**Dual-arm mobile robot for substation maintenance**

**Who needs it and why**
- Our research group studies robot maintenance in outdoor substations. People now loosen and tighten clamps from a platform.
- We need a wheeled robot with two arms and a head camera that rises to the clamp, holds the bolt and turns the nut.
- We build three a year, change the tools often and repair the robots ourselves.

**Getting there**
- Travels through 1.5 m gates and under 2.5 m beams; no longer than 1.8 m without the arms
- Mass up to 1,100 kg
- Turns round on a 4.5 m wide road
- 0.8 m/s, and gravel ramps of 8 %

**Working**
- Tool flange at 4.5 m above ground, 0.8 m out from the shoulder
- Up there in 40 s, and steady enough for camera work
- 5 kg on each arm, with under 5 mm of sag in the arm
- M8 bolts, 13 mm across flats, tightened to 25 N m
- 3 hours on a charge, 48 V supply
- Dry weather, dust

**Safety**
- One stop command, on the machine or by radio, halts all motion, including a descent
- If a supply line breaks, coming down takes at least 20 s
- Can be lowered without power

**Must fit**
- Tool flange ISO 9409-1-50-4-M6
- Four depth cameras, 90 x 25 x 25 mm, two M3 at 45 mm and one 1/4-20 thread
- Our computer: 440 x 228 x 200 mm, 11 kg, 230 V, 600 W
- The station's earthing clamp, for a 25 mm ball

**Who makes it**
- A general prototype workshop with machining, fabrication, moulding and printing, and suppliers for castings, forgings, extrusions, gears, electronics and surface treatment.

## Design

**What the gate and the clamp ask for**

The robot must be small on the road and tall at work. A shoulder at 1,806 mm keeps the folded head under 2.5 m. With 985 mm from shoulder to flange, a flange 0.8 m out can stand 575 mm above the shoulder, so the lift needs at least 4,500 - 575 - 1,806 = 2,119 mm. I take 2,500, which puts the shoulder at 4,306 and leaves the arm bent when it works.

For mass I enter 950 kg as the specification. My group estimates are chassis 492, lift 200, loaded tray 161, torso and head 41, arms 60, together about as much. I use the 950 for the loads below too.

**Turning on a 4.5 m road**

With one steered axle and 30° at the inner wheel, the turning centre lies 2,060 mm from the centreline, and the far corner sweeps a circle of about 6.0 m. If both axles steer against each other, the centre moves in to 485/tan 30° + 380 = 1,220 mm and the circle shrinks to about 4.0 m. So all four wheels steer.

Each axle has a bought 1 kW transaxle. Four wheels at 100 N m on a 254 mm radius push with 1,575 N. An 8 % ramp with 5 % rolling drag on gravel asks for about 1,210 N. One electric actuator steers each axle through a tie rod. At the worse lock it turns the outer wheel over a 141 mm lever, and the tie rod turns the inner one 2.5 times as fast, so two standing wheels at an estimated 75 N m each need 75 x 3.5 / 0.141 = 1.9 kN of its 2.5 kN.

The chassis is mainly laser-cut S235 plate, welded to two 60 mm square sills. At three a year this needs no tooling. Welding moves the axle seats, so the seats of the pilots are bored afterwards, and shim packs of 0 to 6 mm take up the gaps.

**Rising 2.5 m from 434 mm**

Only 434 mm lies between deck and tray floor. A telescopic column in that height, with 100 mm of overlap, gains 334 mm a section and needs seven moving sections even for the least lift. A scissor folds flat. Three stages with 1,000 mm arms would stand at 52° for the least lift, with 614 mm between the tray's supports. Four stages give the full 2,500 at 45° and keep 706 mm. I accept the extra 83 mm of folded height.

The cylinder's place matters more. Moving the load and half the stack takes 14.5 kN per unit of stage rise. A flat cylinder at the bottom roller moves only 0.083 mm per mm of rise when folded, and would need 174 kN. Set slantwise between the second and third inner frames, it moves 0.434 mm and needs 33 kN. A 63 mm bore gives 43 kN at 140 bar. It uses 614 of its 630 mm stroke, or 1.91 l of oil: 31 s up at 3.7 l/min.

The arms are 80 x 50 x 3 S355 box, sawn and drilled, with welded sleeves and dry bushes. The second stage takes the cylinder's reaction, by my estimate 38 kN a side at its middle, so there the walls are 5 mm and the pins 40 mm instead of 30.

On tyres 910 mm apart, 1 mm of uneven squash moves the shoulders by 4.7 mm. Hence four outriggers, swung out by hand and pinned. At their 120° setting the feet stand about 1,030 mm to the side and 1,050 mm fore and aft. If two diagonal jacks carry everything, each takes 4.7 kN. At the lock-pin hole, 497 mm from the jack, the 60 x 60 x 5 beam then sees about 160 MPa.

**Fifteen joints from three drives**

Seven axes let the elbow move aside while the tool stays on the bolt. With the arm level and 5 kg held 200 mm beyond the flange, my link estimates give 17.2 kg m at the second joint, or 169 N m. The fourth joint sees about 79 N m and the sixth 32.

One drive size throughout would be simplest, but the large module weighs about 5 kg more than the small one. Three of them in the forearm and hand would add about 114 N m at the shoulder. So I use three sizes, rated 178, 97 and 45 N m, for the waist and both arms. Each has a frameless motor, a 120:1 strain wave reducer with a crossed roller bearing, a spring brake and two encoders. The large motor gives 2.4 x 120 x 0.65 = 187 N m. A 13 mm bore passes three loose bus cores, which twist inside the joint; a comb keeps that twist off the terminals.

Castings for six bracket shapes would need six patterns for six pieces of each a year. I mill them from 6061 as open channels and troughs that a straight cutter reaches. They carry the load; printed resin covers only keep dust out and can be any shape. The torso follows the same idea: a dowelled aluminium box inside two vacuum-formed ASA shells.

**Holding the bolt against 25 N m**

Rubber jaws closed with 140 N hold a 13 mm head against only 1 to 2 N m. So one finger ends in an alloy steel spanner mouth, 13.2 mm wide, and the other has a nose that keeps the head in it. The left arm carries a servo nut runner, 12 N m rated and 30 peak. The last joints, at 45 N m, take the reaction.

**Energy, stopping and coming down**

Two 24 V lead batteries low in the chassis feed drive, steering and pump. A 48 V lithium battery on the tray feeds the upper body and, through an inverter, the computer, which hangs from a shelf at the tray's rear end. About 4.5 kWh usable at 1.3 kW lasts 3.5 h.

The stop loop cuts the power of every drive and shuts the cylinder's holding valve, so a descent stops too; the computer runs on. A flow regulator sits in the cylinder port itself. If the hose goes while the valve is open, oil leaves at 4.5 l/min and the lift takes 25 s to come down. A cable handle at the rear opens the valve without power.

With the handle alone, a descent by hand would ignore the stop command, since the power unit's return valve stands open without power. So a switch in the handle wakes a small stop battery on the tray. It feeds the radio receiver and the stop loop, and shuts the return valve as soon as the loop opens. Its 24 V and 1.2 Ah make 29 Wh; half of that feeds the valve's 20 W and the receiver's 2 W for 39 minutes, and the descent takes 25 s. Without a live transmitter the valve would stay shut, so a second one comes with the robot. A latched stop button keeps it shut too, until it is reset. So does a fault that holds the loop open: then the handle must be held until the stop battery is flat, up to 1.3 hours. The drive controller doesn't raise the lift while the stop battery is low.

The power harness and earth bond climb the scissor arms with slack at each pivot. The hose runs up the lowest arm to the cylinder.

**Putting it together and getting back in**

Chassis first, then power unit and axles; then the scissor from the bottom up, the batteries and outriggers, the tray, the torso, and each arm from the shoulder outward. Joint modules are built on the bench. Batteries come out through side hatches, the fuse and battery boxes lift off over their wiring, and with half an arm cover and its cap off, a straight driver reaches the output screws of the bending joint. Two props hold the raised lift for service.

**Against the brief**

- Gate: met, about 1.34 of 1.5 m over the jack feet. Height: met, 2.25 of 2.5 m over the head, with the arms lowered. Length: met, 1.63 of 1.8 m with the earthing ball.
- Mass: met, about 950 of 1,100 kg by my sum; to be weighed.
- Turning: met, about 4.0 of 4.5 m. Speed: met, 1.0 m/s for 0.8. Ramp: met by calculation, 1,575 N for 1,210.
- Flange at 4.5 m and 0.8 m out: met, with 823 of 985 mm reach used. Rise: met, 31 of 40 s.
- Steadiness: to be tested. The stack is only 392 mm wide and may sway sideways. Its sideways stiffness, pivot play included, must be worked out first.
- 5 kg an arm: not shown. 169 of 178 N m at the second joint is a thin margin on estimated masses; the links must be weighed, and lightened if need be.
- Sag: to be tested; I estimate 3 mm.
- 25 N m on M8: met, within the runner's peak rating but not its continuous one.
- 3 h at 48 V: to be tested. The sum gives 3.5 h, but only 0.7 kW comes up from the chassis, so the tray and upper body may draw no more than about 1.1 kW on average. That draw must still be totalled.
- Stop: provided for all motion, the hand release included; to be tested. On the hand release it depends on the stop battery and the hose: should the one be flat or the other broken, a descent stops only when the handle is let go. Whether that is enough stays open for the buyer to say.
- 20 s descent and lowering without power: provided, 25 s by calculation; to be tested. While the stop battery is charged, lowering by hand needs a live transmitter and a closed stop loop. The wait of up to 1.3 hours is unsolved: a guarded cut-off for the stop battery must be added at the rear.
- Flange: met, four M6 on 50 mm. Cameras: met, four, on their own threads. Earthing: met, 25 mm ball. Computer: met in size and power (600 of 1,500 W); the buyer must confirm the M6 threads it hangs by.
- Frequent tool changes: not shown. The tool's head comes off before the four M6 flange screws; a change must be timed, or a quick changer added.
- Dry weather and dust: to be tested. The arms are guarded against dust, but the fan-cooled tray units would not stand rain. Their fans and vents, and the computer's, need dust filters, not in the model yet, and the cooling worked out with them.

Other trade-offs: the outer wheel steers 4° past true rolling and scrubs; the small reducer's 70 N m peak is its full limit; joint torque is inferred, not measured; the wrist-camera leads hang outside the arms and can snag, so they need guides; and the jacks must be wound up before driving, but nothing checks this, or that the outriggers are set before the lift rises: both need switches.

design.py (build123d, millimetres) builds the pieces and their assembly, and ends with product, the parts list, where each made piece names the folder of its shop programs. Part 1 of 6:

FILE: design.py
"""Dual-arm substation robot: four-wheel-steered chassis, scissor lift, equipment tray, torso and two seven-axis arms."""

import functools
import math
from contextlib import contextmanager

from build123d import *


class Sizes:
    """Named sizes that belong together."""

    def __init__(self, **sizes):
        vars(self).update(sizes)


# ---------------------------------------------------------------- threads and screws (ISO 261, 273, 4762, 7380)
PITCH = {3: 0.5, 4: 0.7, 5: 0.8, 6: 1, 6.35: 1.27, 8: 1.25, 10: 1.5, 12: 1.75, 16: 2, 30: 3.5}
CLEAR = {3: 3.4, 4: 4.5, 5: 5.5, 6: 6.6, 8: 9, 10: 11, 12: 13.5, 16: 16.5}
HEAD = {3: 5.5, 4: 7, 5: 8.5, 6: 10, 8: 13, 10: 16}
COUNTERBORE = {3: 6.5, 4: 7.5, 5: 9.5, 6: 11, 8: 14}
BUTTON = {4: (7.6, 2.2), 5: (9.5, 2.75), 6: (10.5, 3.3)}
LOCK_NUT = {4: (7, 3.2, 5), 8: (13, 6.8, 9.2), 12: (18, 10.8, 14.4), 16: (24, 14.8, 19.6)}  # ISO 10511: across flats, hexagon, height
LEAD_IN = 0.5
DOWEL = Sizes(d=6, length=12, seat=6, slot=(7.5, 6.04))
CLINCH = Sizes(hole=5.4, shank=0.9, d=7.9, high=2)  # self-clinching nut M4
PANEL_HOLE = 22.5
SHIM_T = 3  # between welded faces: each pack is made up from 0 to 6 to the gap that the weldment leaves
KINGPIN_SHIM, PIN_SHIM, EARTH_WASHER = (28, 16.2, SHIM_T), (35, 25.2, SHIM_T), (20.5, 13, 1)  # outside, bore, thickness; DIN 6798 A 13
GROMMET = Sizes(hole=35, bore=28, lining=2.5, flange=2.5, thick=2, barb=0.8)  # the bore passes the G3/8 hose nuts and all plugs

# ---------------------------------------------------------------- chassis
DECK_W, DECK_L, DECK_Z, DECK_T = 1080, 1572, 600, 3
END_T, END_LOW, END_TOP = 4, 262, 676
TIE_DOWN_D, TIE_DOWN_X, TIE_DOWN_Z = 50, 440, 630
LAMP_HOLES, LAMP_HOLE_Z = ((512, 12), (170, 8)), 578  # x, diameter
TOW_HOLE = (-205, 495, 28)  # x, z, diameter
DECK_DRAIN = (500, 385, 20)  # x, y, diameter
DECK_OPENING = (230, 200, 720)  # half width, front and rear edge: over the oil filler
SKIRT_T, SKIRT_END_LOW, ARCH_R = 4, 455, 290
BELLY_Z, BELLY_T, BAY_Y, BULKHEAD_T = 235, 4, 175, 3  # battery bay, 18 clear of the tyres at full lock
HATCH_W, HATCH_TOP, HATCH_LAP, HATCH_T = 250, 500, 22, 3
HATCH_FITTING_Z, HATCH_OPENS = 405, 182  # level of hinge and bolt; the door swings back against the skirt
HINGE = Sizes(x=-153, out=6, long=75, leaf={-1: 24, 1: 40}, t=3, knuckle=10, pin=5, margin=7, pitch=28)  # its pin from the door's middle and from the skirt; its screws from the leaves' edges
LATCH = Sizes(x=187, plate=(70, 36, 2), screw=(27, 13), barrel=12, bolt=8, out=7.3, ends=(-56, 14), knob=-10, stem=(5, 26), travel=20)  # all from the middle of its plate
SILL, SILL_WALL, SILL_X = 60, 3, 300
BULKHEAD_WINDOW, BULKHEAD_WINDOW_Z = (190, 76, 12), 532  # width, height and corner of the way for cables and hose
UNIT_X, UNIT_Z = 175, (350, 460)  # bolts of the power unit and the drive controller
BATTERY, BATTERY_X, BATTERY_BOLT, BATTERY_FOOT = (320, 240, 225), 170, (503, 80), (20, 4)
BATTERY_PLUG = Sizes(out=26, wide=50, low=150, top=205, pole=12)  # on the end behind the hatch
HARNESS_AT, HOSE_AT, SENSOR_LEAD_AT = (217, -462), (236, -415), (247, -272)  # holes in the deck
BOND_AT, BOND_LUG = {"deck": (245, -570), "tray": (225, -150)}, Sizes(t=2, barrel=8.5, reach=32)  # on masked bare metal
HEIGHT_SENSOR, HEIGHT_SENSOR_AT, HEIGHT_SENSOR_BOLT = (44, 50, 50), (247, -345), 31
REAR_PANEL = {"Stop button": (-130, 640), "Release handle": (-130, 520), "Charge socket": (0, 520), "Isolator": (130, 520)}  # x and z
EARTH_BALL_AT, PANEL_DEPTH = (360, 520), 55  # for the station's earthing lead; behind the panel

# ---------------------------------------------------------------- axles and steering
TYRE_D, TYRE_W, RIM_D = 508, 145, 305
AXLE_Y, AXLE_Z, WHEEL_X = 485, TYRE_D / 2, 455  # at full lock the tyres pass the end plates by 18
STUD_PCD, STUD_M, STUD_L, HUB_FACE, DISC_T = 100, 12, 23, 100, 6  # wheel fitting 4 x 100; the hub's face lies 100 outside the kingpin
WHEEL_NUT = Sizes(pitch=1.5, across=19, length=32, tip=14.5, seat=(14, 18.5))  # M12 x 1.5 with a 60 degree cone; hole and mouth of its seat in the wheel
KINGPIN_X, STEER_ANGLE = 380, 31  # the inner wheel on its stop; the controller steers to 30
STOP_BOLT = Sizes(d=8, length=25, head=5.3, nut=4, across=13, stand=14, thread=21)  # in each steering arm: set on assembly, it meets the hanger's edge
HANGER_X, HANGER_T, HANGER_W, AXLE_BOLT = 258, 12, 116, 40
AXLE_FLANGE_X, AXLE_PILOT, HUB_PILOT = HANGER_X - SHIM_T, Sizes(d=44, bore=32, deep=5), Sizes(d=60, deep=4)  # their seats are bored after welding
LUG_T, LUG_Z, KNUCKLE_Z = 15, 73.1 + SHIM_T, 70  # from the axle: inner faces of the frame's lugs, outer faces of the knuckle's
KNUCKLE_FACE, HUB_BOLT = 32, (45, 30)
KINGPIN_BUSH, KINGPIN_L = Sizes(bore=16, d=22, length=18, flange=28, flange_t=3), 25
# With the inner wheel at 30 degrees the outer stands at 21, 4 past true rolling; two standing wheels of 75 N m ask 1850 N of the actuator, and dead centre lies 17 degrees beyond the stops
TIE_AT, RAM_AT, RAM_BASE = (85, 160), (40, 135), (-20, 150)  # inboard of the kingpin and toward the middle; x and y of the actuator's foot
RAM_Z, HUB_WASHER = 2 * LUG_T - KNUCKLE_Z, (50, 17, 3)  # the actuator's eyes lie a boss above the steering arm; ISO 7093 M16
EYE_T, SENSOR_BOLT = 19.6, (24, 18)
HALF_SHAFT_D, SPLINE_X, PLUNGE = 25, 205, 6  # the inner spline has this room to slide

# ---------------------------------------------------------------- outriggers
# On two diagonal jacks each root bears 2.5 kN m: 150 MPa in the tube, and 255 MPa of bearing on the sleeve
BEAM, BEAM_WALL, BEAM_TAIL, BEAM_Z, CAP_T = 60, 5, 38, 569.5, 6
SWING_X, SWING_Y, JACK_Y, LOCK_R = 582, 735, 190, 48
SWING_LUG_T, SWING_LUG_R, LOCK_ANGLES, SWING_ANGLE = 10, 70, (0, 45, 90, 120), 188
SWING_SLEEVE_D, SWING_BOLT, GUSSET = 36, (120, 38), (130, 6)  # the bolt's length and thread; the gusset behind each index plate
WELD_BEVEL = 3  # on both ends of the sleeve: the groove is welded full and ground flush
JACK_M, JACK_NUT_D, JACK_NUT_L, JACK_SPLAY = 30, 55, 70, 5
JACK_UP, JACK_DOWN, JACK_TRAVEL, FOOT_D, FOOT_H = 345, 455, 87.5, 85, 46
JACK_RUN = {"front": 0, "rear": 35}  # how far each is wound down
CRANK, CRANK_DROP = (190, 25, 8), 16
LOCK_PIN_D, LOCK_PIN_L, LOCK_STEM, KNOB_D = 12, 74, 40, 32

# ---------------------------------------------------------------- scissor lift
ARM_H, ARM_W, ARM_WALL, ARM_SPAN, ARM_TAIL = 80, 50, 3, 1000, 34
INNER_X, OUTER_X = 115, 171
STAGES, STAGE_RISE, PIVOT_Y, PIVOT_Z, LIFT_STROKE = 4, 83, -530, 645, 2500
STAGE_RUN = math.sqrt(ARM_SPAN**2 - STAGE_RISE**2)
BOSS_D, BOSS_X, SLEEVE_L, SET_SCREW_X = 45, 143, 55, 77
PIN_PLAY, PIN_END, PIN_GROOVE = 0.05, 8, (1.5, 9)  # the groove's depth and width
# Starting from the bottom, each pin of the second stage's middle bears 38 kN and every other up to 25 kN: 170 and 265 MPa in bending, in steel tempered to 750
# pin and wrapped bush in an H7 seat; head; boss; wall of the arms; bore of the cross tubes but for heads and bosses
PIVOT = Sizes(pin=30, bush=34, head=(40, 4), boss=BOSS_D, wall=ARM_WALL, cross=29, arm="Scissor arm", name="Pivot", stub="Centre sleeve")
HEAVY = Sizes(pin=40, bush=44, head=(58, 8), flats=50, boss=60, wall=5, arm="Heavy arm", name="Heavy pivot", stub="Heavy centre sleeve")
END_PIVOT = Sizes(pin=25, bush=28, head=(32, 4), cross=21)
REST_PAD, REST_PAD_AT = (40, 3), 400  # side and thickness; from the arm's middle: the folded stack lies on them
PIN_ROOM, PIN_GAP = 14, 0.3
RAIL_H, RAIL_W, RAIL_WALL, RAIL_X, TOP_RAIL_X = 70, 40, 5, 315, 275
TOP_RAIL_Y = (-568, 568)
ROLLER_D, ROLLER_W, TRACK_H, TRACK_Y = 36, 30, 22, (120, 510)
SHORT_PIN_GRIP, PIN_HOLE_D, BLOCK_L = 29, 34, 70
RAIL_HOLE_Y, RAIL_HOLE_D = 187, 22
BEARER, BEARER_Y, BEARER_BOLT_X = (50, 8), (-310, -5, 538), 150
GUIDE_RING_D, GUIDE_RING_T, GUIDE_RING_X = 76, 10, (-71, -35)
PROP, PROP_Y, PROP_STOP_L = (30, 280), -100, 20  # service props: laid on the tracks, they hold the raised lift
# The cylinder lies between the second and the third inner frame: 33 kN at 105 bar to start, 12 kN at the top
RAM = Sizes(bore=63, rod=35, stroke=630, closed=855, tube=75, pin=30, eye=60, eye_w=35)
RAM_BEAM_AT, RAM_EYE_AT = 62, (28, 78)  # beam from the pivot; eye from the beam
RAM_VALVE = Sizes(port=76, out=88, half=28, z=(51, 81), coil=(36, 40))  # holding valve on the barrel
REGULATOR = Sizes(d=16, thread=22, head=(19, 8), x=50)  # between the barrel's port and the holding valve: with the hose gone the lift still takes 25 s to come down
CIRCLIP, DIMPLE = Sizes(groove=28.6, slot=1.6, t=1.5, lug=5, back=3.5, gap=4.2), (8.5, 3)  # DIN 471 30 x 1.5; seat of a set screw
RAM_LUG, RAM_HALF, RAM_SCREW = Sizes(x=25, t=12, r=32, rim=10), 59, 46

# ---------------------------------------------------------------- tray and boxes
TRAY_X, TRAY_Y, TRAY_KEEL_X = 410, (-625, 575), 280
TRAY_LOW, TRAY_KNEE, TRAY_TOP, FLOOR_Z, FLOOR_T = 938, 1017, 1175, 1034, 4
TRAY_SIDE_T, TRAY_LIP, TRAY_POST, TRAY_END_T = 3, 22, 38, 4
FLOOR_HARNESS, EARTH_STUDS = (HARNESS_AT[0], -255), ((110, 490), (150, 420))
TRAY_SLOT = Sizes(y=275, long=60, down=(12, 37))  # in the right side's slant, from the knee
TRAY_HOLE = Sizes(d=8, front=(223, 974), side=(-604, 1148))  # x and z in the front, y and z in each side
TRAY_PANEL, TRAY_PANEL_Z = {"Isolator": -180, "Stop button": -60, "Brake release": 60}, 1100  # y in the left side
DOUBLER = Sizes(x=270, y=(-600, -345), t=8)  # under the pedestal
BOX_T, BOX_FOOT, BOX_X = 2, 22, -362
LID_FLANGE = Sizes(wide=22, inset=32, screw=(14, 45))  # under each lid
FUSE_BOX = Sizes(x=BOX_X, y=-535, w=150, l=145, h=247, foot=23, vents=0)
BATTERY_BOX = Sizes(x=BOX_X, y=-386, w=170, l=316, h=322, foot=28, vents=0)
CONTROL_BOX = Sizes(x=BOX_X, y=-66, w=440, l=440, h=318, foot=26, vents=11)
INVERTER = Sizes(x=BOX_X, y=400, w=400, l=165, h=296, foot=62)
PLUG_AT, LID_GLAND, FITTING_BOLT = (-320, 150), (-80, 130), 30
ELBOW_D, ELBOW_Z, ELBOW_L = 36, 22, 40
COMPUTER = Sizes(x=-270, y=522, w=440, l=228, h=200)
SHELF_T, SHELF_BOLT = 4, (185, (85, 195))
CAMERA, CAMERA_BOLT = (90, 25, 25), 45  # depth camera, two M3 at 45 and one 1/4-20
CAMERA_POST, CAMERA_POST_AT, CAMERA_REACH = (22, 78, 10), (-20, 952), (42, 38, 9)
CAMERA_STUD, FOOT_INSET = (0, 29), 12

# ---------------------------------------------------------------- joint modules: z = 0 is the reducer's seat, the output looks up
# gear_nm: the mean and the repeated peak torque that the reducer bears. rated and peak stay within these, and within the motor's torque (at 10.5 A and at 20 A) through the gearing at 65 %
LARGE = Sizes(name="Large", frame=32, od=147, ft=11, pcd=132, body=115, depth=32.5, outz=25, bore=36, shaft=44, outd=97, opcd=72, bolt=5, flange_l=20, out_l=25,
              stator=85, stack=23, winding=5.5, gap_d=63, rotor_bore=51, rim=2.2, tie_pcd=100, tie_m=4, tie_l=55, brake_d=80, brake_h=15, brake_flange=4, disc=42, lead_r=34,
              mount_y=8, mount_t=16, hub_t=16, ratio=120, gear_nm=(281, 459), rated=178, peak=350, motor_nm=2.4, brake_nm=4, grams=(3260, 900, 200, 464, 191, 420))
MEDIUM = Sizes(name="Medium", frame=25, od=115, ft=9, pcd=102, body=90, depth=27.5, outz=21, bore=29, shaft=35, outd=76, opcd=57, bolt=4, flange_l=16, out_l=20,
               stator=70, stack=18, winding=5, gap_d=51, rotor_bore=40, rim=2, tie_pcd=80, tie_m=4, tie_l=50, brake_d=66, brake_h=13, brake_flange=3, disc=42, lead_r=28,
               mount_y=6, mount_t=13, hub_t=14, ratio=120, gear_nm=(140, 217), rated=97, peak=185, motor_nm=1.25, brake_nm=2.4, grams=(1528, 420, 100, 273, 112, 260))
SMALL = Sizes(name="Small", frame=17, od=84, ft=7, pcd=74, body=64, depth=20, outz=20, bore=19, shaft=24, outd=54, opcd=40, bolt=3, flange_l=12, out_l=16,
              stator=50, stack=20, winding=4, gap_d=35, rotor_bore=26, rim=1.6, tie_pcd=57, tie_m=3, tie_l=60, brake_d=63, brake_h=12, brake_flange=12, disc=36, lead_r=22,
              mount_y=5, mount_t=8.5, hub_t=11, ratio=120, gear_nm=(51, 70), rated=45, peak=70, motor_nm=0.58, brake_nm=0.8, grams=(596, 200, 44, 152, 66, 170))
AIR_GAP, BOLTS, OUTPUT_THREAD = 0.6, 12, 10
KEY = Sizes(d=4, length=10, seat=6, angle=-15)  # the dowel that clocks each reducer's flange, and each output
BEARING, TUBE_BEARING = Sizes(bore=20, d=32, w=7, lip=1.5), Sizes(bore=15, d=24, w=5, z=-6.5)  # 6804 and 6802
CABLE_TUBE, PILOT, SHAFT_BORE, SPIGOT = Sizes(d=15, bore=13, ground=14.95, lip=1.5), (22, 2.5), 16, 10
TAIL = Sizes(d=19, flats=18, end=-1, hub=4)  # of the rotor shaft; its end and the encoder hub's front, from the brake's back
BOARD_D, BOARD_HOLE, BOARD_T, BOARD_PCD, BOARD_GAP = 62, 14, 1.6, 52, 10
# The board's rim lies on 840 mm2 of thermal pad on an aluminium seat: at 10.5 A its 5.7 W leave the FETs about 25 K over the module's case
SEAT = Sizes(rim=46.5, bore=36, floor=4, pad=0.5, window=(22, 7, 3), relief=(7, 3.5))  # inner edge, half width and corner of the plugs' windows; room for the small module's screw heads
BUS = Sizes(back=3, fan=18, reach=27.5, socket=(3.6, 24.6, 5))  # the cores leave the tube behind its axis and fan out to the terminals; x, y and height of the two signal plugs
BUS_TERMINAL, BUS_LUG = Sizes(d=7, h=5.5, thread=5), Sizes(d=8, t=1, barrel=5, axis=2.6, reach=14)
COMB = Sizes(half=11.5, y=(6, 9), h=11.5, slot=3.1, foot=(7, 4))
LEAD_X, PHASE_PITCH, PHASE_HOLE, LEAD_WINDOW, SIDE_PLUG_Y = 26.5, 3.5, 1.9, (7, 13, 3), 3.4  # the motor's MR30 plug; those of the brake and the winding's thermistor lie opposite
MOTOR_RING, OUTPUT_RING, RING_FACE = Sizes(d=44.5, bore=30, track=18.4), Sizes(d=29, track=11.2), 8.7  # each track runs 0.4 from its sensor
for module in (LARGE, MEDIUM, SMALL):
    module.stack_top = -module.depth - module.winding - 1.5
    module.floor = module.stack_top - module.stack - module.winding - 2
    module.back = module.floor - BEARING.w - BEARING.lip
    module.brake_back = module.back - module.brake_h
    module.board = module.brake_back - BOARD_GAP

# ---------------------------------------------------------------- pedestal, torso and head
WAIST_Y, PEDESTAL_D, PEDESTAL_Z, PEDESTAL_WALL = -465, 256, (1070, 1138), 10
PEDESTAL_NECK, PEDESTAL_BORE, PEDESTAL_PCD, PEDESTAL_BOLTS, PEDESTAL_WINDOW = 170, 126, 148, 6, (42, 30)
PEDESTAL_DRAIN, WAIST_SEAL_D, WAIST_SEAL_PRESS = (210, 8), 250, 0.3  # circle and size of four holes; the rubber lip over the gap, and how far the rim lifts it
WAIST_FACE, WEB_T = 1090, LARGE.hub_t
WAIST_RING_D, WAIST_RING_BORE, WAIST_RING_TOP, WAIST_RING_PCD = 230, 144, 1162, 164
ADAPTER, ADAPTER_T, ADAPTER_POSTS, ADAPTER_WINDOW, ADAPTER_BORE, ADAPTER_BOLT = 184, 15, 146, 50, 122, 58
WAIST_CAP = Sizes(d=121.4, wall=3, low=1164, top=1240, flange=(148, 4), pcd=137, ring_z=1169, groove=(118.8, 2.7))  # with an O-ring 118 x 2
TORSO_Z, TORSO_TOP, FRAME_Z = 1210, 1858, (1220, 1830)
TORSO_OUTLINE = ((157, 1210, 30), (162, 1451, 60), (328, 1610, 30), (204, 1858, 50))  # x, z, corner radius
TORSO_DEPTH = ((106, 1455), (122, 1535), (92, 1858))  # from the seam, z
WAIST_OPENING, WAIST_OPENING_R = ADAPTER_POSTS + 6, 9
SHELL_T, SHELL_EDGE, SHELL_DRAFT, SHELL_SEAM = 3, 22, 3, 0.5
SEAM_TAPE, RING_TAPE = 1.5, Sizes(wide=12, t=3, gap=2)  # closed-cell foam, squeezed by a third: in the seams of shells and covers; round the neck and the shoulder collars
FRONT_POSTS = ((0, 1348), (124, 1348), (124, 1432), (113, 1562), (236, 1716), (70, 1812))  # x and z, mirrored
BACK_POSTS = ((124, 1348), (113, 1562), (70, 1812))
CONDUIT_D, CONDUIT_AT = 28, (1428, 34)  # z; behind the seam
CONDUIT_END = (120, 1700, 120)  # of the right one, in the back: x, z, and from the seam
FRAME_Y, FRAME_T, CROSS_T, BASE_X, NECK_PLATE_X = 80, 8, 12, 130, 110
SHOULDER_X, SHOULDER_Z, SHOULDER_TILT, SHOULDER_HOLE = 388, 1806, 27, 156
COLLAR = Sizes(d=SHOULDER_HOLE - 2 * RING_TAPE.gap, wall=2, floor=5, top=34, arc=179.8, lip=130, press=0.3)  # from the first reducer's seat; the angle of each half sleeve; the bore of its rubber lip
SHOULDER_PLATE_L, SHOULDER_BOLT, SHOULDER_DOWEL = 170, (44, 74), 59
BASE_BOLT, BASE_DOWEL, BASE_HOLE, NECK_BOLT, NECK_DOWEL, NECK_HOLE = (35, 105), 70, 123, (100,), 60, 50
SIDE_PLATE = Sizes(long=360, bolts=(40, 160), dowel=100, foot=45, holes=((-118, 80), (0, 100), (118, 80)))  # closes the frame to a box
NECK_SERVO = Sizes(d=112, h=64, out=4, pcd=96, out_d=70, out_pcd=50, bore=22)
NECK_D, NECK_BORE, NECK_TOP, NECK_PCD, NECK_FLOOR = 124, 100, 1982, 112, 8
NECK_THREADS = Sizes(angles=(173, 187), z=1961, deep=6)  # two blind M4 in its right side
HEAD_D, CHIN_D, CHIN_Z, HEAD_SEAM_Z, HEAD_WALL = 210, 150, 1966, 2116, 3
HEAD_TOP, HEAD_SLOPE, HEAD_EDGE = 2218, 18, 12
VISOR_Z, VISOR_H, VISOR_W = 2164, 38, 150
NECK_POSE = -12
HEAD_CAMERA = (64, 2158)  # its back ahead of the neck's axis; z
HEAD_LIP, HEAD_SCREWS = 14, (-20, 90, 200)

# ---------------------------------------------------------------- arms
# A link's origin is the middle of its bending joint; x runs to its rolling joint, y into its own half of the barrel.
SHOULDER_L, UPPER_ARM_L, FOREARM_L, WRIST_L = 150, 400, 350, 235
COVER_WALL, COVER_SEAM, SEAM_RING_T, BOSS = 3, 0.5, 2.5, 11
# Cover rows: x, inner face y, outer face y, half height, inner corner radius, outer corner radius
SHOULDER_ROWS = ((0, 1.5, 150, 82, 4, 24), (20, 1.5, 150, 82, 4, 24), (82, 1.5, 124, 79, 48, 52), (108, -12, 100, 75, 55, 54), (136, -64, 74, 70, 68, 67), (150, -70, 70.5, 70, 69, 69))
UPPER_ARM_ROWS = ((0, 1.5, 152, 82, 4, 42), (20, 1.5, 152, 82, 4, 42), (82, 1.5, 140, 75, 46, 50), (110, -14, 120, 70, 60, 56), (150, -55, 92, 67, 64, 62), (200, -65, 67, 65, 64, 64), (231, -65, 65, 65, 64, 64))
ELBOW_ROWS = ((0, 1.5, 135, 67, 4, 40), (20, 1.5, 135, 67, 4, 40), (68, 1.5, 124, 65, 40, 46), (102, -12, 104, 63, 54, 52), (142, -58, 72, 65, 63, 63), (166, -65, 65.5, 65, 64, 64))
FOREARM_ROWS = ((0, 1.5, 122, 67, 4, 40), (20, 1.5, 122, 67, 4, 40), (68, 1.5, 118, 61, 38, 38), (100, -13, 104, 56, 50, 42), (142, -48, 74, 55, 53, 50), (182, -54, 56, 54, 53, 53), (211, -54, 54, 54, 53, 53))
WRIST_ROWS = ((0, 1.5, 104, 51, 4, 28), (20, 1.5, 104, 51, 4, 28), (52, 1.5, 98, 51, 30, 32), (80, -10, 84, 51, 44, 42), (112, -47, 61, 53, 51, 51), (136, -54, 54.5, 54, 53, 53))
HAND_ROWS = ((0, 1.5, 82, 51, 4, 24), (20, 1.5, 82, 51, 4, 24), (52, 1.5, 80, 49, 30, 26), (82, -10, 73, 48, 42, 30), (120, -43, 57, 49, 46, 38), (160, -49, 50, 49, 46, 42), (234, -49, 49, 49, 48, 48))
# Carriers hold the bending drive and hang on a rolling output; cradles hang on a bending output and hold the rolling drive.
SHOULDER = Sizes(name="Shoulder", rows=SHOULDER_ROWS, bend=LARGE, roll=LARGE, face=SHOULDER_L, half=46, hollow=35, top=58, corner=30)
UPPER_ARM = Sizes(name="Upper arm", rows=UPPER_ARM_ROWS, bend=LARGE, roll=MEDIUM, seat=230, room=106, ring=52, half=51, hollow=43, top=80)
ELBOW = Sizes(name="Elbow", rows=ELBOW_ROWS, bend=MEDIUM, roll=MEDIUM, face=UPPER_ARM_L - UPPER_ARM.seat - MEDIUM.outz, half=33, hollow=24.5, top=56, corner=20)
FOREARM = Sizes(name="Forearm", rows=FOREARM_ROWS, bend=MEDIUM, roll=SMALL, seat=210, room=97, ring=60, half=39.5, hollow=33.5, top=65)
WRIST = Sizes(name="Wrist", rows=WRIST_ROWS, bend=SMALL, roll=SMALL, face=FOREARM_L - FOREARM.seat - SMALL.outz, half=25, hollow=19.5, top=42, corner=14)
HAND = Sizes(name="Hand", rows=HAND_ROWS, bend=SMALL, roll=SMALL, seat=WRIST_L - SMALL.outz, room=97, ring=70, half=30, hollow=25, top=50)
LINKS = (SHOULDER, UPPER_ARM, ELBOW, FOREARM, WRIST, HAND)
# Tapping screws at the foot of wells draw each pair of covers onto its tape, until their posts meet: x and y
SEAM_SCREWS = {"Shoulder": [(-68, 120)], "Upper arm": [(65, 115), (106, 76)], "Elbow": [(-60.5, 28)], "Forearm": [(-60.5, 76), (56, 88), (84, 62)],
               "Wrist": [(75, 77)], "Hand": [(103, 50)]}
SEAM_POST = Sizes(d=8.4, well=6, head=(3.5, 3.2), thread=(9, 2.3))  # floor and hole in the half that takes the head, and in the other
CHEEK_X, END_L, CRADLE_WALL, CABLE_WINDOW, CABLE_HOLE, CUTTER_R, MOUTH = 10, 30, 6, 16, 14, 6.5, 0.4
BARREL_CAP = Sizes(rim=5, deep=12, flange=2.5, groove=(6.5, 9.5), play=0.25)  # over the screws of each bending output
SEAM_RINGS = {"Large": 161, "Medium": 129, "Small": 100}
ARM_RANGE = (170, 110, 170, 120, 170, 115, 170)
ARM_SPEED = (90, 90, 120, 120, 150, 150, 180)
ARM_POSE = {"right": (57, -93, 14, -96, -124, 92, 90), "left": (29, 91, 85, 91, -6, -113, 49)}

# ---------------------------------------------------------------- tools
FLANGE = Sizes(d=63, h=16, pcd=50, pilot=31.5, dowel=6)  # ISO 9409-1-50-4-M6
FLANGE_SUNK = FLANGE.h - SMALL.hub_t
TOOL_BASE_D, TOOL_BASE_H, TOOL_POST_PCD, TOOL_POST_L = 90, 34, 72, {"right": 45, "left": 30}
TOOL_PLATE, TOOL_PLATE_T, TOOL_CAMERA_Y, TOOL_BOLT = 70, 6, 52, 26
GRIPPER, JAW, JAW_X, JAW_TRAVEL = (78, 36, 46), (18, 12, 22), 22, 7
FINGER_L, FINGER_T, FINGER_W, PAD, PAD_LAYERS = 60, 8, 26, (22, 12), 3
TIP = Sizes(t=10, z=52, mouth=13.2, horn=5.5, nose=12, shut=6)  # steel tips, 1 proud of the fingers; the mouth is ISO 691 for 13 across flats; the travel at which they hold a head
TOOL_MOTOR, TOOL_CAGE_L, CAGE_T, SOCKET = (42, 58), 60, 4, (32, 52, 13)  # socket: 12.5 square drive, 13 across flats for M8
TOOL_DRIVER, MOTOR_BOLT = (36, 30), 15.5  # the can behind the motor; NEMA 17 holes

# ---------------------------------------------------------------- cables
BEND, CORE_D, CORES, PHASE_D = 3.4, 3.5, (-3.6, 0, 3.6), 2.7  # bend radius in diameters; the three loose cores of a bus; a motor's lead
BESIDE_HOSE = 10
LANE_X, LANE_Z, HOSE_Z = (56, 78), (512, 536, 560), 553  # places in the bulkheads' windows

# ---------------------------------------------------------------- units under the boxes: width, length, height
FUSE_UNIT, TRAY_BATTERY, CONTROLLER, UNIT_EAR = (100, 100, 150), (120, 260, 270), (300, 300, 190), 10
BOX_PORT, BOX_PORT_Z = (70, 70, 6), 45  # cable window in each side, open below: length, height, corner; the terminals' height
SMALL_UNITS = {"Stop receiver": ((190, -500), (50, 56, 28)), "Brake chopper": ((315, -530), (50, 100, 22)), "Camera hub": ((-142, 338), (120, 54, 28)), "Stop battery": ((300, 300), (94, 126, 70))}  # middle and size


# ================================================================ features
UP = (Align.CENTER, Align.CENTER, Align.MIN)
CUT = Mode.SUBTRACT
SIDES = (-1, 1)


def sin(angle):
    return math.sin(math.radians(angle))


def cos(angle):
    return math.cos(math.radians(angle))


def at(origin, x_dir=(1, 0, 0), z_dir=(0, 0, 1)):
    return Location(Plane(origin, x_dir, z_dir))


def facing(origin, z_dir):
    return Location(Plane(origin, z_dir=z_dir))


def circle_of(pcd, count, z=0, start=0):
    """Places on a bolt circle."""
    return [Pos(pcd / 2 * cos(start + 360 * k / count), pcd / 2 * sin(start + 360 * k / count), z) for k in range(count)]


def corners(x, y, z=0):
    return [Pos(i * x, j * y, z) for i in SIDES for j in SIDES]


FLIP = Rot(180, 0, 0)


def boss(d, z0, z1, mode=Mode.ADD):
    with Locations((0, 0, min(z0, z1))):
        Cylinder(d / 2, abs(z1 - z0), align=UP, mode=mode)


def bore(d, z0, z1):
    boss(d, z0, z1, CUT)


def block(x0, x1, y0, y1, z0, z1, mode=Mode.ADD):
    with Locations(((x0 + x1) / 2, (y0 + y1) / 2, (z0 + z1) / 2)):
        Box(abs(x1 - x0), abs(y1 - y0), abs(z1 - z0), mode=mode)


def holes(places, d, depth):
    """Holes that go down from each place."""
    with Locations(*places):
        bore(d, 0, -depth)


def tapped(places, d, depth):
    """Blind threads, drilled three pitches deeper."""
    holes(places, d, depth)
    holes(places, d - PITCH[d], depth + 3 * PITCH[d])


def counterbored(places, d, depth, sunk):
    holes(places, CLEAR[d], depth)
    holes(places, COUNTERBORE[d], sunk)


def window(x0, x1, y0, y1, radius=0, mode=CUT):
    with Locations(((x0 + x1) / 2, (y0 + y1) / 2)):
        if radius:
            RectangleRounded(abs(x1 - x0), abs(y1 - y0), radius, mode=mode)
        else:
            Rectangle(abs(x1 - x0), abs(y1 - y0), mode=mode)


def rounds(places, d, mode=CUT):
    with Locations(*places):
        Circle(d / 2, mode=mode)


def outline(points, plane=Plane.XY):
    """A closed outline through (x, y) or (x, y, corner radius)."""
    turn = sum(a[0] * b[1] - b[0] * a[1] for a, b in zip(points, [*points[1:], points[0]]))
    with BuildSketch() as sketch:
        Polygon(*[p[:2] for p in points[:: 1 if turn > 0 else -1]], align=None)
        for x, y, radius in (p for p in points if len(p) > 2 and p[2]):
            fillet(sketch.vertices().sort_by_distance((x, y, 0))[0], radius)
    return plane * sketch.sketch.face()


def both_sides(half):
    """The points of a half outline, followed by their mirror images."""
    return [*half, *[(-p[0], *p[1:]) for p in half[::-1] if p[0]]]


def section(*points):
    """Half the section of a round piece, from (diameter, z) or (diameter, z, corner radius)."""
    return outline([(p[0] / 2, *p[1:]) for p in points], Plane.XZ)


def hexagon(across, z0, z1, mode=Mode.ADD):
    extrude(outline([(across / 2 / cos(30) * cos(a), across / 2 / cos(30) * sin(a)) for a in range(0, 360, 60)], Plane.XY.offset(z0)), amount=z1 - z0, mode=mode)


def tube(d, bore_d, z0, z1, edge=0):
    """A ring, bush or length of round tube."""
    with BuildPart() as ring:
        boss(d, z0, z1)
        bore(bore_d, z0, z1)
        if edge:
            chamfer(ring.edges().filter_by(GeomType.CIRCLE), edge)
    return ring.part


def hollow_section(w, h, wall):
    """Rectangular hollow section across X: w along Y, h along Z."""
    with BuildSketch(Plane.YZ) as profile:
        RectangleRounded(w, h, 1.5 * wall)
        RectangleRounded(w - 2 * wall, h - 2 * wall, 0.5 * wall, mode=CUT)
    return profile.sketch


# ================================================================ standard fasteners
# Screws in tapped holes take a medium thread locker; through bolts have prevailing-torque nuts.
def make_cap_screw(d, length):
    with BuildPart() as screw:
        boss(HEAD[d], 0, d)
        boss(d, -length, 0)
        hexagon({3: 2.5, 4: 3, 5: 4, 6: 5, 8: 6, 10: 8}[d], 0.45 * d, d, CUT)
    return screw.part


def make_button_screw(d, length):
    across, high = BUTTON[d]
    with BuildPart() as screw:
        revolve(section((0, -length), (d, -length), (d, 0), (across, 0), (across, 0.15 * high), (0.85 * across, 0.55 * high), (0.45 * across, high), (0, high)), Axis.Z)
        hexagon(0.6 * d, 0.3 * high, high, CUT)
    return screw.part


def make_set_screw(d, length):
    with BuildPart() as screw:
        boss(d, -length, 0)
        hexagon(d / 2, -d / 2, 0, CUT)
    return screw.part


def make_tapping_screw():
    with BuildPart() as screw:
        revolve(section((0, -9.5), (2.9, -9.5), (2.9, 0), (5.6, 0), (5.6, 2.2, 1), (0, 2.2)), Axis.Z)
    return screw.part


SHOULDER_SCREWS = {10: (16, 7, 8, 13), 12: (18, 9, 10, 14), 16: (24, 11, 12, 15)}  # ISO 7379: head, its height, thread, its length


def make_shoulder_screw(d, length):
    """z = 0 is the shoulder's end, which bears on the work."""
    across, high, thread, thread_l = SHOULDER_SCREWS[d]
    with BuildPart() as screw:
        boss(thread, -thread_l, 0)
        boss(d - 0.04, 0, length)
        boss(across, length, length + high)
        hexagon(d / 2, length + high / 3, length + high, CUT)
    return screw.part


POSTS = {4: (7, 6), 5: (8, 8)}  # hexagon posts: across flats, stud


def make_post(d, length, stud):
    with BuildPart() as post:
        hexagon(POSTS[d][0], 0, length)
        boss(d, -stud, 0)
        bore(d, length, length - min(length - 1, 12))
    return post.part


def make_swing_bolt():
    with BuildPart() as bolt:
        hexagon(24, 0, 10)
        boss(16, -SWING_BOLT[0], 0)
    return bolt.part


def make_lock_nut(d):
    across, body, high = LOCK_NUT[d]
    with BuildPart() as nut:
        hexagon(across, 0, body)
        boss(0.9 * across, body, high)
        bore(d, 0, high)
    return nut.part


def round_grommet(panel):
    """The panel lies from z = 0 up; the cone is pushed through it."""
    g = GROMMET
    inner, outer, top = g.bore, g.hole + 2 * g.flange, panel + g.thick
    with BuildPart() as ring:
        revolve(section((inner, -g.thick), (g.hole - 1, -g.thick), (g.hole + 2 * g.barb, 0), (g.hole, 0), (g.hole, panel), (outer, panel), (outer, top, 1), (inner, top)), Axis.Z)
    return ring.part


def window_grommet(size, panel):
    g, (length, height, corner) = GROMMET, size
    with BuildPart() as ring:
        for grow, z0, z1, mode in ((g.flange, -g.thick, 0, Mode.ADD), (0, 0, panel, Mode.ADD), (g.flange, panel, panel + g.thick, Mode.ADD), (-g.lining, -g.thick, panel + g.thick, CUT)):
            with BuildSketch(Plane.XY.offset(z0)) as layer:
                RectangleRounded(length + 2 * grow, height + 2 * grow, corner + grow)
            extrude(layer.sketch, amount=z1 - z0, mode=mode)
    return ring.part


def make_deck_grommet():
    return round_grommet(DECK_T)


def make_floor_grommet():
    return round_grommet(FLOOR_T)


def make_bulkhead_grommet():
    return window_grommet(BULKHEAD_WINDOW, BULKHEAD_T)


def make_box_grommet():
    """It stands on the floor, round three sides of the window."""
    length, height, corner = BOX_PORT
    with BuildPart() as trim:
        add(window_grommet((length, 2 * height, corner), BOX_T))
        split(bisect_by=Plane.XZ, keep=Keep.BOTTOM)
    return trim.part


def make_earth_terminal():
    with BuildPart() as terminal:
        boss(8, 0, 0.8)
        block(-9, 0, -2, 2, 0, 0.8)
        with Locations(facing((-8, 0, 3), (-1, 0, 0))):
            boss(5.6, 0, 11)
        bore(4.3, 0, 0.8)
    return terminal.part


def make_bond_lug():
    g = BOND_LUG
    with BuildPart() as lug:
        boss(15, 0, g.t)
        block(-14, 0, -3, 3, 0, g.t)
        with Locations(facing((-12, 0, g.barrel / 2 + 0.3), (-1, 0, 0))):
            boss(g.barrel, 0, g.reach - 12)
        bore(8.4, 0, g.t)
    return lug.part


def make_clinch_nut():
    with BuildPart() as nut:
        boss(CLINCH.d, 0, CLINCH.high)
        boss(CLINCH.hole, -CLINCH.shank, 0)
        bore(4, -CLINCH.shank, CLINCH.high)
    return nut.part


def make_circlip():
    c = CIRCLIP
    inner = c.groove / 2
    with BuildPart() as ring:
        with BuildSketch():
            rounds([(0, 0.2 * c.back)], 2 * (inner + 0.8 * c.back), Mode.ADD)
            window(-c.gap / 2 - 4, c.gap / 2 + 4, -inner - c.lug, 0, mode=Mode.ADD)  # the lugs
            Circle(inner + c.lug, mode=Mode.INTERSECT)
            Circle(inner, mode=CUT)
            window(-c.gap / 2, c.gap / 2, -inner - 2 * c.lug, 0)
            rounds([(s * (c.gap / 2 + 2), 2.5 - inner - c.lug) for s in SIDES], 2)
        extrude(amount=c.t)
    return ring.part


def make_washer(size):
    return tube(size[0], size[1], 0, size[2])


def make_nut(d, across, high):
    with BuildPart() as nut:
        hexagon(across, 0, high)
        bore(d, 0, high)
    return nut.part


def make_stop_bolt():
    b = STOP_BOLT
    with BuildPart() as bolt:
        hexagon(b.across, 0, b.head)
        boss(b.d, -b.length, 0)
    return bolt.part


def cone_rise(small, large):
    """The height of a wheel nut's cone between two diameters."""
    return (large - small) / 2 / math.tan(math.radians(30))


def make_wheel_nut():
    """z = 0 is the wheel's face; the cone lies in its seat."""
    n = WHEEL_NUT
    low, wide = -cone_rise(n.tip, n.seat[1]), n.across / cos(30) + 0.5
    collar = low + cone_rise(n.tip, wide)
    with BuildPart() as nut:
        revolve(section((0, low), (n.tip, low), (wide, collar), (wide, collar + 2), (n.across - 1, collar + 2), (n.across - 1, low + n.length, 4), (0, low + n.length)), Axis.Z)
        hexagon(n.across, collar + 2, low + n.length - 6)
        bore(STUD_M, low, low + n.length - 6)
    return nut.part


def make_dowel(d, length):
    with BuildPart() as pin:
        boss(d, 0, length)
        chamfer(pin.edges().filter_by(GeomType.CIRCLE), LEAD_IN)
    return pin.part


# ================================================================ chassis
DECK_HOLES = (HARNESS_AT, HOSE_AT, SENSOR_LEAD_AT)
HEIGHT_SENSOR_BOLTS = [(HEIGHT_SENSOR_AT[0], HEIGHT_SENSOR_AT[1] + s * HEIGHT_SENSOR_BOLT) for s in SIDES]


def make_deck():
    with BuildPart() as deck:
        with BuildSketch():
            Rectangle(DECK_W, DECK_L)
            rounds(DECK_HOLES, GROMMET.hole)
            rounds(HEIGHT_SENSOR_BOLTS, 3)
            rounds([BOND_AT["deck"]], CLEAR[8])
            rounds(corners(*DECK_DRAIN[:2]), DECK_DRAIN[2])
            window(-DECK_OPENING[0], DECK_OPENING[0], *DECK_OPENING[1:], 30)
            for s in SIDES:  # the lowest arms' corners dip in as they rise
                window(s * (OUTER_X - 29), s * (OUTER_X + 29), PIVOT_Y - 28, PIVOT_Y + 40, 5)
                window(s * (INNER_X - 29), s * (INNER_X + 29), TRACK_Y[0] + 25, TRACK_Y[1] - 15, 5)
        extrude(amount=DECK_T)
    return deck.part


def end_plate(*openings):
    with BuildPart() as plate:
        with BuildSketch():
            add(outline(both_sides([(DECK_W / 2, END_LOW, 10), (DECK_W / 2, END_TOP, 25)])))
            rounds([(s * TIE_DOWN_X, TIE_DOWN_Z) for s in SIDES], TIE_DOWN_D)
            for x, z, d in openings:
                rounds([(x, z)], d)
        extrude(amount=END_T)
    return plate.part


def make_front_plate():
    return end_plate(TOW_HOLE, *[(s * x, LAMP_HOLE_Z, d) for x, d in LAMP_HOLES for s in SIDES])


def make_rear_plate():
    return end_plate(*[(x, z, PANEL_HOLE) for x, z in REAR_PANEL.values()], (*EARTH_BALL_AT, CLEAR[12]))


def hinge_screws(side):
    """In the skirt (-1) or in the door (1)."""
    return [(HINGE.x + side * (HINGE.leaf[side] - HINGE.margin), HATCH_FITTING_Z + k * HINGE.pitch) for k in (-1, 0, 1)]


def latch_screws():
    return [(LATCH.x + i * LATCH.screw[0], HATCH_FITTING_Z + j * LATCH.screw[1]) for i in SIDES for j in SIDES]


def make_skirt():
    with BuildPart() as skirt:
        with BuildSketch():
            window(-DECK_L / 2, DECK_L / 2, SKIRT_END_LOW, DECK_Z - DECK_T, mode=Mode.ADD)
            window(-AXLE_Y, AXLE_Y, BELLY_Z, SKIRT_END_LOW, mode=Mode.ADD)
            rounds([(s * AXLE_Y, AXLE_Z) for s in SIDES], 2 * ARCH_R)
            window(-HATCH_W / 2, HATCH_W / 2, 0, HATCH_TOP, 8)
            rounds(hinge_screws(-1) + latch_screws(), 4)
        extrude(amount=SKIRT_T)
    return skirt.part


def make_hatch():
    with BuildPart() as hatch:
        with BuildSketch():
            window(-HATCH_W / 2 - HATCH_LAP, HATCH_W / 2 + HATCH_LAP, BELLY_Z, HATCH_TOP + HATCH_LAP, 8, Mode.ADD)
            rounds(hinge_screws(1), 4)
        extrude(amount=HATCH_T)
    return hatch.part


def make_hinge_leaf(side):
    """The leaf on the skirt (-1) has the pin and the outer knuckles, that on the door (1) the middle one."""
    h, low, half = HINGE, HATCH_T * (side > 0), HINGE.long / 2
    outer, middle = [(s * half / 3, s * half) for s in SIDES], [(0.2 - half / 3, half / 3 - 0.2)]
    own, other = (middle, outer) if side > 0 else (outer, middle)
    with BuildPart() as leaf:
        block(h.x, h.x + side * h.leaf[side], HATCH_FITTING_Z - half, HATCH_FITTING_Z + half, low, low + h.t)
        with Locations(facing((h.x, HATCH_FITTING_Z, h.out), (0, 1, 0))):
            for ends in own:
                boss(h.knuckle, *ends)
            for ends in other:
                bore(h.knuckle + 1, min(ends) - 0.2, max(ends) + 0.2)
            boss(h.pin + 0.1 * (side > 0), -half, half, CUT if side > 0 else Mode.ADD)
        holes([Pos(x, y, low + h.t) for x, y in hinge_screws(side)], CLEAR[4], h.t)
    return leaf.part


LATCH_AXIS = at((LATCH.x, HATCH_FITTING_Z, LATCH.out), (0, 1, 0), (1, 0, 0))


def make_hatch_bolt_case():
    b, (length, width, thick), stem = LATCH, LATCH.plate, LATCH.stem[0]
    with BuildPart() as case:
        with Locations((b.x, HATCH_FITTING_Z)):
            Box(length, width, thick, align=UP)
        with Locations(LATCH_AXIS):
            boss(b.barrel, -length / 2, length / 2)
            bore(b.bolt + 0.2, -length / 2, length / 2)
            block(0, b.barrel, -stem / 2 - 0.2, stem / 2 + 0.2, b.knob - stem / 2, b.knob + b.travel + stem / 2, CUT)
        holes([Pos(x, y, thick) for x, y in latch_screws()], CLEAR[4], thick)
    return case.part


def make_hatch_bolt():
    """Its end lies over the door's edge."""
    b, (stem, high) = LATCH, LATCH.stem
    with BuildPart() as bolt:
        with Locations(LATCH_AXIS):
            boss(b.bolt, *b.ends)
        with Locations(LATCH_AXIS * facing((0, 0, b.knob), (1, 0, 0))):
            boss(stem, 0, high)
            with Locations((0, 0, high)):
                Sphere(stem)
    return bolt.part


def make_sill():
    with BuildPart() as sill:
        extrude(hollow_section(SILL, SILL, SILL_WALL), amount=DECK_L / 2, both=True)
        holes([facing((0, 0, -SILL / 2), (0, 0, -1))], 6, SILL_WALL)  # vent
    return sill.part


def unit_bolts():
    return [(s * UNIT_X, z) for s in SIDES for z in UNIT_Z]


def make_bulkhead():
    top = DECK_Z - DECK_T
    with BuildPart() as plate:
        with BuildSketch():
            window(SKIRT_T - DECK_W / 2, DECK_W / 2 - SKIRT_T, BELLY_Z, top, mode=Mode.ADD)
            with Locations((0, BULKHEAD_WINDOW_Z)):
                RectangleRounded(*BULKHEAD_WINDOW, mode=CUT)
            window(-INNER_X - 30, INNER_X + 30, top - 18, top + 20, 5)  # the lowest arms' corners pass here
            for s in SIDES:
                window(s * (SILL_X - SILL / 2 - 0.3), s * (SILL_X + SILL / 2 + 0.3), top - SILL, top)
            rounds(unit_bolts(), CLEAR[8])
        extrude(amount=BULKHEAD_T)
    return plate.part


def make_belly_plate():
    with BuildPart() as plate:
        with BuildSketch():
            Rectangle(DECK_W, 2 * (BAY_Y + BULKHEAD_T + 5))
            rounds(corners(*BATTERY_BOLT), CLEAR[8])
            rounds([(0, 0)], 20)  # drain
        extrude(amount=BELLY_T)
    return plate.part


def make_battery_keeper():
    """The batteries' inner feet slide under its two ends."""
    root, lip = BATTERY_X - BATTERY_FOOT[0] - 1, BELLY_Z + BATTERY_FOOT[1] + 1
    with BuildPart() as keeper:
        extrude(outline(both_sides([(root, BELLY_Z), (root, lip), (BATTERY_X - 2, lip), (BATTERY_X - 2, BELLY_Z + 25, 5)])), amount=BELLY_T, dir=(0, 0, 1))
    return keeper.part


def make_corner_gusset():
    side, thick = GUSSET
    with BuildPart() as gusset:
        extrude(outline([(8, 0), (side, 0), (side, 12), (12, side), (0, side), (0, 8)]), amount=thick, dir=(0, 0, 1))
    return gusset.part

def make_axle_hanger(seat=AXLE_PILOT.d):
    top, half = DECK_Z - DECK_T - AXLE_Z, HANGER_W / 2
    with BuildPart() as hanger:
        with BuildSketch():
            add(outline(both_sides([(half, -LUG_Z - LUG_T - 10, 5), (half, 100, 40), (130, top - SILL, 20), (130, top)])))
            add(outline(both_sides([(24, 115, 20), (88, top - SILL - 28, 20)])), mode=CUT)
            rounds([(0, 0)], seat)
            rounds(corners(AXLE_BOLT, AXLE_BOLT), CLEAR[10])
        extrude(amount=HANGER_T)
    return hanger.part


def make_axle_shim():
    """Cut from the gauge that fills the gap between hanger and transaxle."""
    with BuildPart() as shim:
        with BuildSketch():
            RectangleRounded(2 * AXLE_BOLT + 24, 2 * AXLE_BOLT + 24, 6)
            rounds([(0, 0)], AXLE_PILOT.d + 1)
            rounds(corners(AXLE_BOLT, AXLE_BOLT), CLEAR[10])
        extrude(amount=SHIM_T)
    return shim.part


def make_axle_pilot():
    """Pressed through the hanger into the transaxle's flange, it puts the output in line with the wheel."""
    return tube(AXLE_PILOT.d + 0.06, AXLE_PILOT.bore, -AXLE_PILOT.deep, SHIM_T + HANGER_T, LEAD_IN)


SENSOR_BOLTS = [(-SENSOR_BOLT[0], s * SENSOR_BOLT[1]) for s in SIDES]


def make_kingpin_lug():
    root = HANGER_X + HANGER_T - KINGPIN_X
    with BuildPart() as lug:
        with BuildSketch():
            add(outline([(root, -50), (-14, -28, 30), (28, -28, 27), (28, 28, 27), (-14, 28, 30), (root, 50)]))
            rounds([(0, 0)], KINGPIN_BUSH.d)
            rounds(SENSOR_BOLTS, 5)
        extrude(amount=LUG_T)
    return lug.part


def make_stop_button():
    with BuildPart() as button:
        revolve(section((0, -PANEL_DEPTH), (22, -PANEL_DEPTH), (22, 0), (30, 0), (30, 14), (22, 14), (22, 20), (40, 20), (40, 32, 6), (0, 32)), Axis.Z)
    return button.part


def make_isolator():
    with BuildPart() as switch:
        boss(22, -PANEL_DEPTH, 0)
        boss(44, 0, 12)
        block(-24, 24, -6, 6, 12, 32)
    return switch.part


def make_release_handle():
    with BuildPart() as handle:
        boss(22, -PANEL_DEPTH, 0)
        boss(30, 0, 6)
        boss(10, 6, 24)
        with Locations(facing((0, 0, 26), (1, 0, 0))):
            boss(14, -30, 30)
    return handle.part


def make_brake_release():
    with BuildPart() as button:
        boss(22, -PANEL_DEPTH, 0)
        boss(30, 0, 14)
        bore(24, 10, 14)  # the button lies sunk in its collar
    return button.part


def make_earthing_ball():
    with BuildPart() as stud:
        boss(12, -22, 0)
        hexagon(27, 0, 10)
        boss(14, 10, 26)
        with Locations((0, 0, 34)):
            Sphere(12.5)
    return stud.part


def make_charge_socket():
    with BuildPart() as socket:
        boss(22, -PANEL_DEPTH, 0)
        boss(32, 0, 14)
        bore(18, -8, 14)
    return socket.part


def make_height_sensor():
    w, l, h = HEIGHT_SENSOR
    with BuildPart() as sensor:
        block(-w / 2, w / 2, -l / 2, l / 2, 0, h)
        block(-10, 10, -HEIGHT_SENSOR_BOLT - 5, HEIGHT_SENSOR_BOLT + 5, 0, 3)
        boss(10, h, h + 8)  # the wire's mouth
        holes([Pos(0, s * HEIGHT_SENSOR_BOLT, 3) for s in SIDES], CLEAR[3], 3)
    return sensor.part


def make_panel_nut():
    with BuildPart() as nut:
        hexagon(30, 0, 6)
        bore(22, 0, 6)
    return nut.part


def make_traction_battery():
    length, width, height = BATTERY
    with BuildPart() as battery:
        block(0, length, -width / 2, width / 2, 0, height)
        fillet(battery.edges().filter_by(Axis.Z), 10)
        block(-BATTERY_FOOT[0], BATTERY_BOLT[0] - BATTERY_X + 12, -100, 100, 0, BATTERY_FOOT[1])  # hold-down feet
        holes([Pos(BATTERY_BOLT[0] - BATTERY_X, s * BATTERY_BOLT[1], BATTERY_FOOT[1]) for s in SIDES], CLEAR[8], BATTERY_FOOT[1])
        block(length, length + BATTERY_PLUG.out, -BATTERY_PLUG.wide / 2, BATTERY_PLUG.wide / 2, BATTERY_PLUG.low, BATTERY_PLUG.top)  # fuse and keyed plug
    return battery.part


def bulkhead_base():
    block(-UNIT_X - 15, UNIT_X + 15, UNIT_Z[0] - 15, UNIT_Z[1] + 15, 0, 5)
    holes([Pos(x, z, 5) for x, z in unit_bolts()], CLEAR[8], 5)


def make_power_unit():
    """Motor, gear pump, valve block and tank on one foot."""
    middle = sum(UNIT_Z) / 2
    with BuildPart() as unit:
        bulkhead_base()
        block(-30, 30, middle - 50, middle + 55, 5, 125)
        with Locations(facing((0, middle, 70), (1, 0, 0))):
            boss(114, 30, 160)
        block(-160, -30, middle - 85, middle + 65, 5, 140)  # tank
        with Locations(facing((0, middle + 55, 70), (0, 1, 0))):
            boss(22, 0, 12)  # G3/8 port
        with Locations(facing((-125, middle + 65, 100), (0, 1, 0))):
            boss(36, 0, 20)  # filler cap
    return unit.part


def make_drive_controller():
    with BuildPart() as unit:
        bulkhead_base()
        block(-155, 155, UNIT_Z[0] - 10, UNIT_Z[1] + 10, 5, 70)
        with Locations((0, sum(UNIT_Z) / 2, 70)), GridLocations(20, 0, 15, 1):
            Box(4, 120, 20, align=UP)  # fins
    return unit.part


# ================================================================ axles: round pieces lie along z, counted outward from the kingpin
def make_transaxle():
    with BuildPart() as axle:
        with Locations(Rot(0, 90, 0)):
            boss(150, -60, 60)  # differential
            boss(62, -AXLE_FLANGE_X, AXLE_FLANGE_X)
        block(-60, -10, -55, 55, 0, 150)  # reduction gears
        with Locations(facing((0, 0, 142), (1, 0, 0))):
            boss(130, -60, 170)  # motor
            boss(105, 170, 215)  # brake
        block(RAM_BASE[0] - 18, RAM_BASE[0] + 18, 0, RAM_BASE[1] + 18, RAM_Z - LUG_T, RAM_Z)  # ear for the steering actuator
        holes([Pos(*RAM_BASE, RAM_Z)], 10, LUG_T)
        for s in SIDES:
            with Locations(at((s * AXLE_FLANGE_X, 0, 0), (0, 0, 1), (s, 0, 0))):
                block(-52, 52, -52, 52, -16, 0)
                holes(corners(AXLE_BOLT, AXLE_BOLT), 10, 16)
                bore(40.6, 0, SPLINE_X - PLUNGE - AXLE_FLANGE_X - 5.3)
                bore(AXLE_PILOT.d + 0.1, 0, -AXLE_PILOT.deep - 0.5)
    return axle.part


def make_transaxle_output():
    with BuildPart() as sleeve:
        boss(40, SPLINE_X - PLUNGE - KINGPIN_X - 5, AXLE_FLANGE_X - AXLE_PILOT.deep - KINGPIN_X - 1.5)
        bore(HALF_SHAFT_D, SPLINE_X - PLUNGE - KINGPIN_X, 0)
    return sleeve.part


def joint_fork(way):
    """One fork of a universal joint; its ears lie along x."""
    block(-25, 25, -11, 11, 24 * way, 32 * way)
    for s in SIDES:
        block(17 * s, 25 * s, -11, 11, 0, 24 * way)
        with Locations(facing((0, 0, 0), (s, 0, 0))):
            boss(22, 17, 25)
            bore(12.1, 17, 25)


def make_half_shaft():
    with BuildPart() as shaft:
        joint_fork(-1)
        boss(HALF_SHAFT_D + 0.02, SPLINE_X - KINGPIN_X, -32)
    return shaft.part


def make_joint_cross():
    with BuildPart() as cross:
        for way in ((1, 0, 0), (0, 1, 0)):
            with Locations(facing((0, 0, 0), way)):
                boss(12, -24.5, 24.5)
                boss(15, -16.9, 16.9)
        Box(20, 20, 18)
    return cross.part


def make_stub_axle():
    with BuildPart() as stub:
        joint_fork(1)
        boss(40, 32, KNUCKLE_FACE + LUG_T)
        boss(HALF_SHAFT_D + 0.02, 32, HUB_FACE + 8)
        boss(16, HUB_FACE, HUB_FACE + 35)
    return stub.part


def hub_bolts(z):
    return corners(HUB_BOLT[1], HUB_BOLT[0], z)


def make_knuckle_plate(seat=HUB_PILOT.d):
    with BuildPart() as plate:
        with BuildSketch():
            RectangleRounded(2 * KNUCKLE_Z, 2 * HUB_BOLT[0] + 30, 5)
            rounds([(0, 0)], seat)
            rounds(hub_bolts(0), CLEAR[10])
        extrude(amount=LUG_T)
    return plate.part


def make_knuckle_lug():
    with BuildPart() as lug:
        with BuildSketch():
            add(outline([(KNUCKLE_FACE, -45), (KNUCKLE_FACE, 45), (-24, 22, 20), (-24, -22, 20)]))
            rounds([(0, 0)], 12)
        extrude(amount=LUG_T)
    return lug.part


def stop_seat():
    """On the steering arm's edge that faces the hanger's at full lock, looking at it."""
    return Rot(0, 0, -STEER_ANGLE) * at((HANGER_X + HANGER_T / 2 - KINGPIN_X, HANGER_W / 2 + STOP_BOLT.stand, LUG_T / 2), (1, 0, 0), (0, -1, 0))
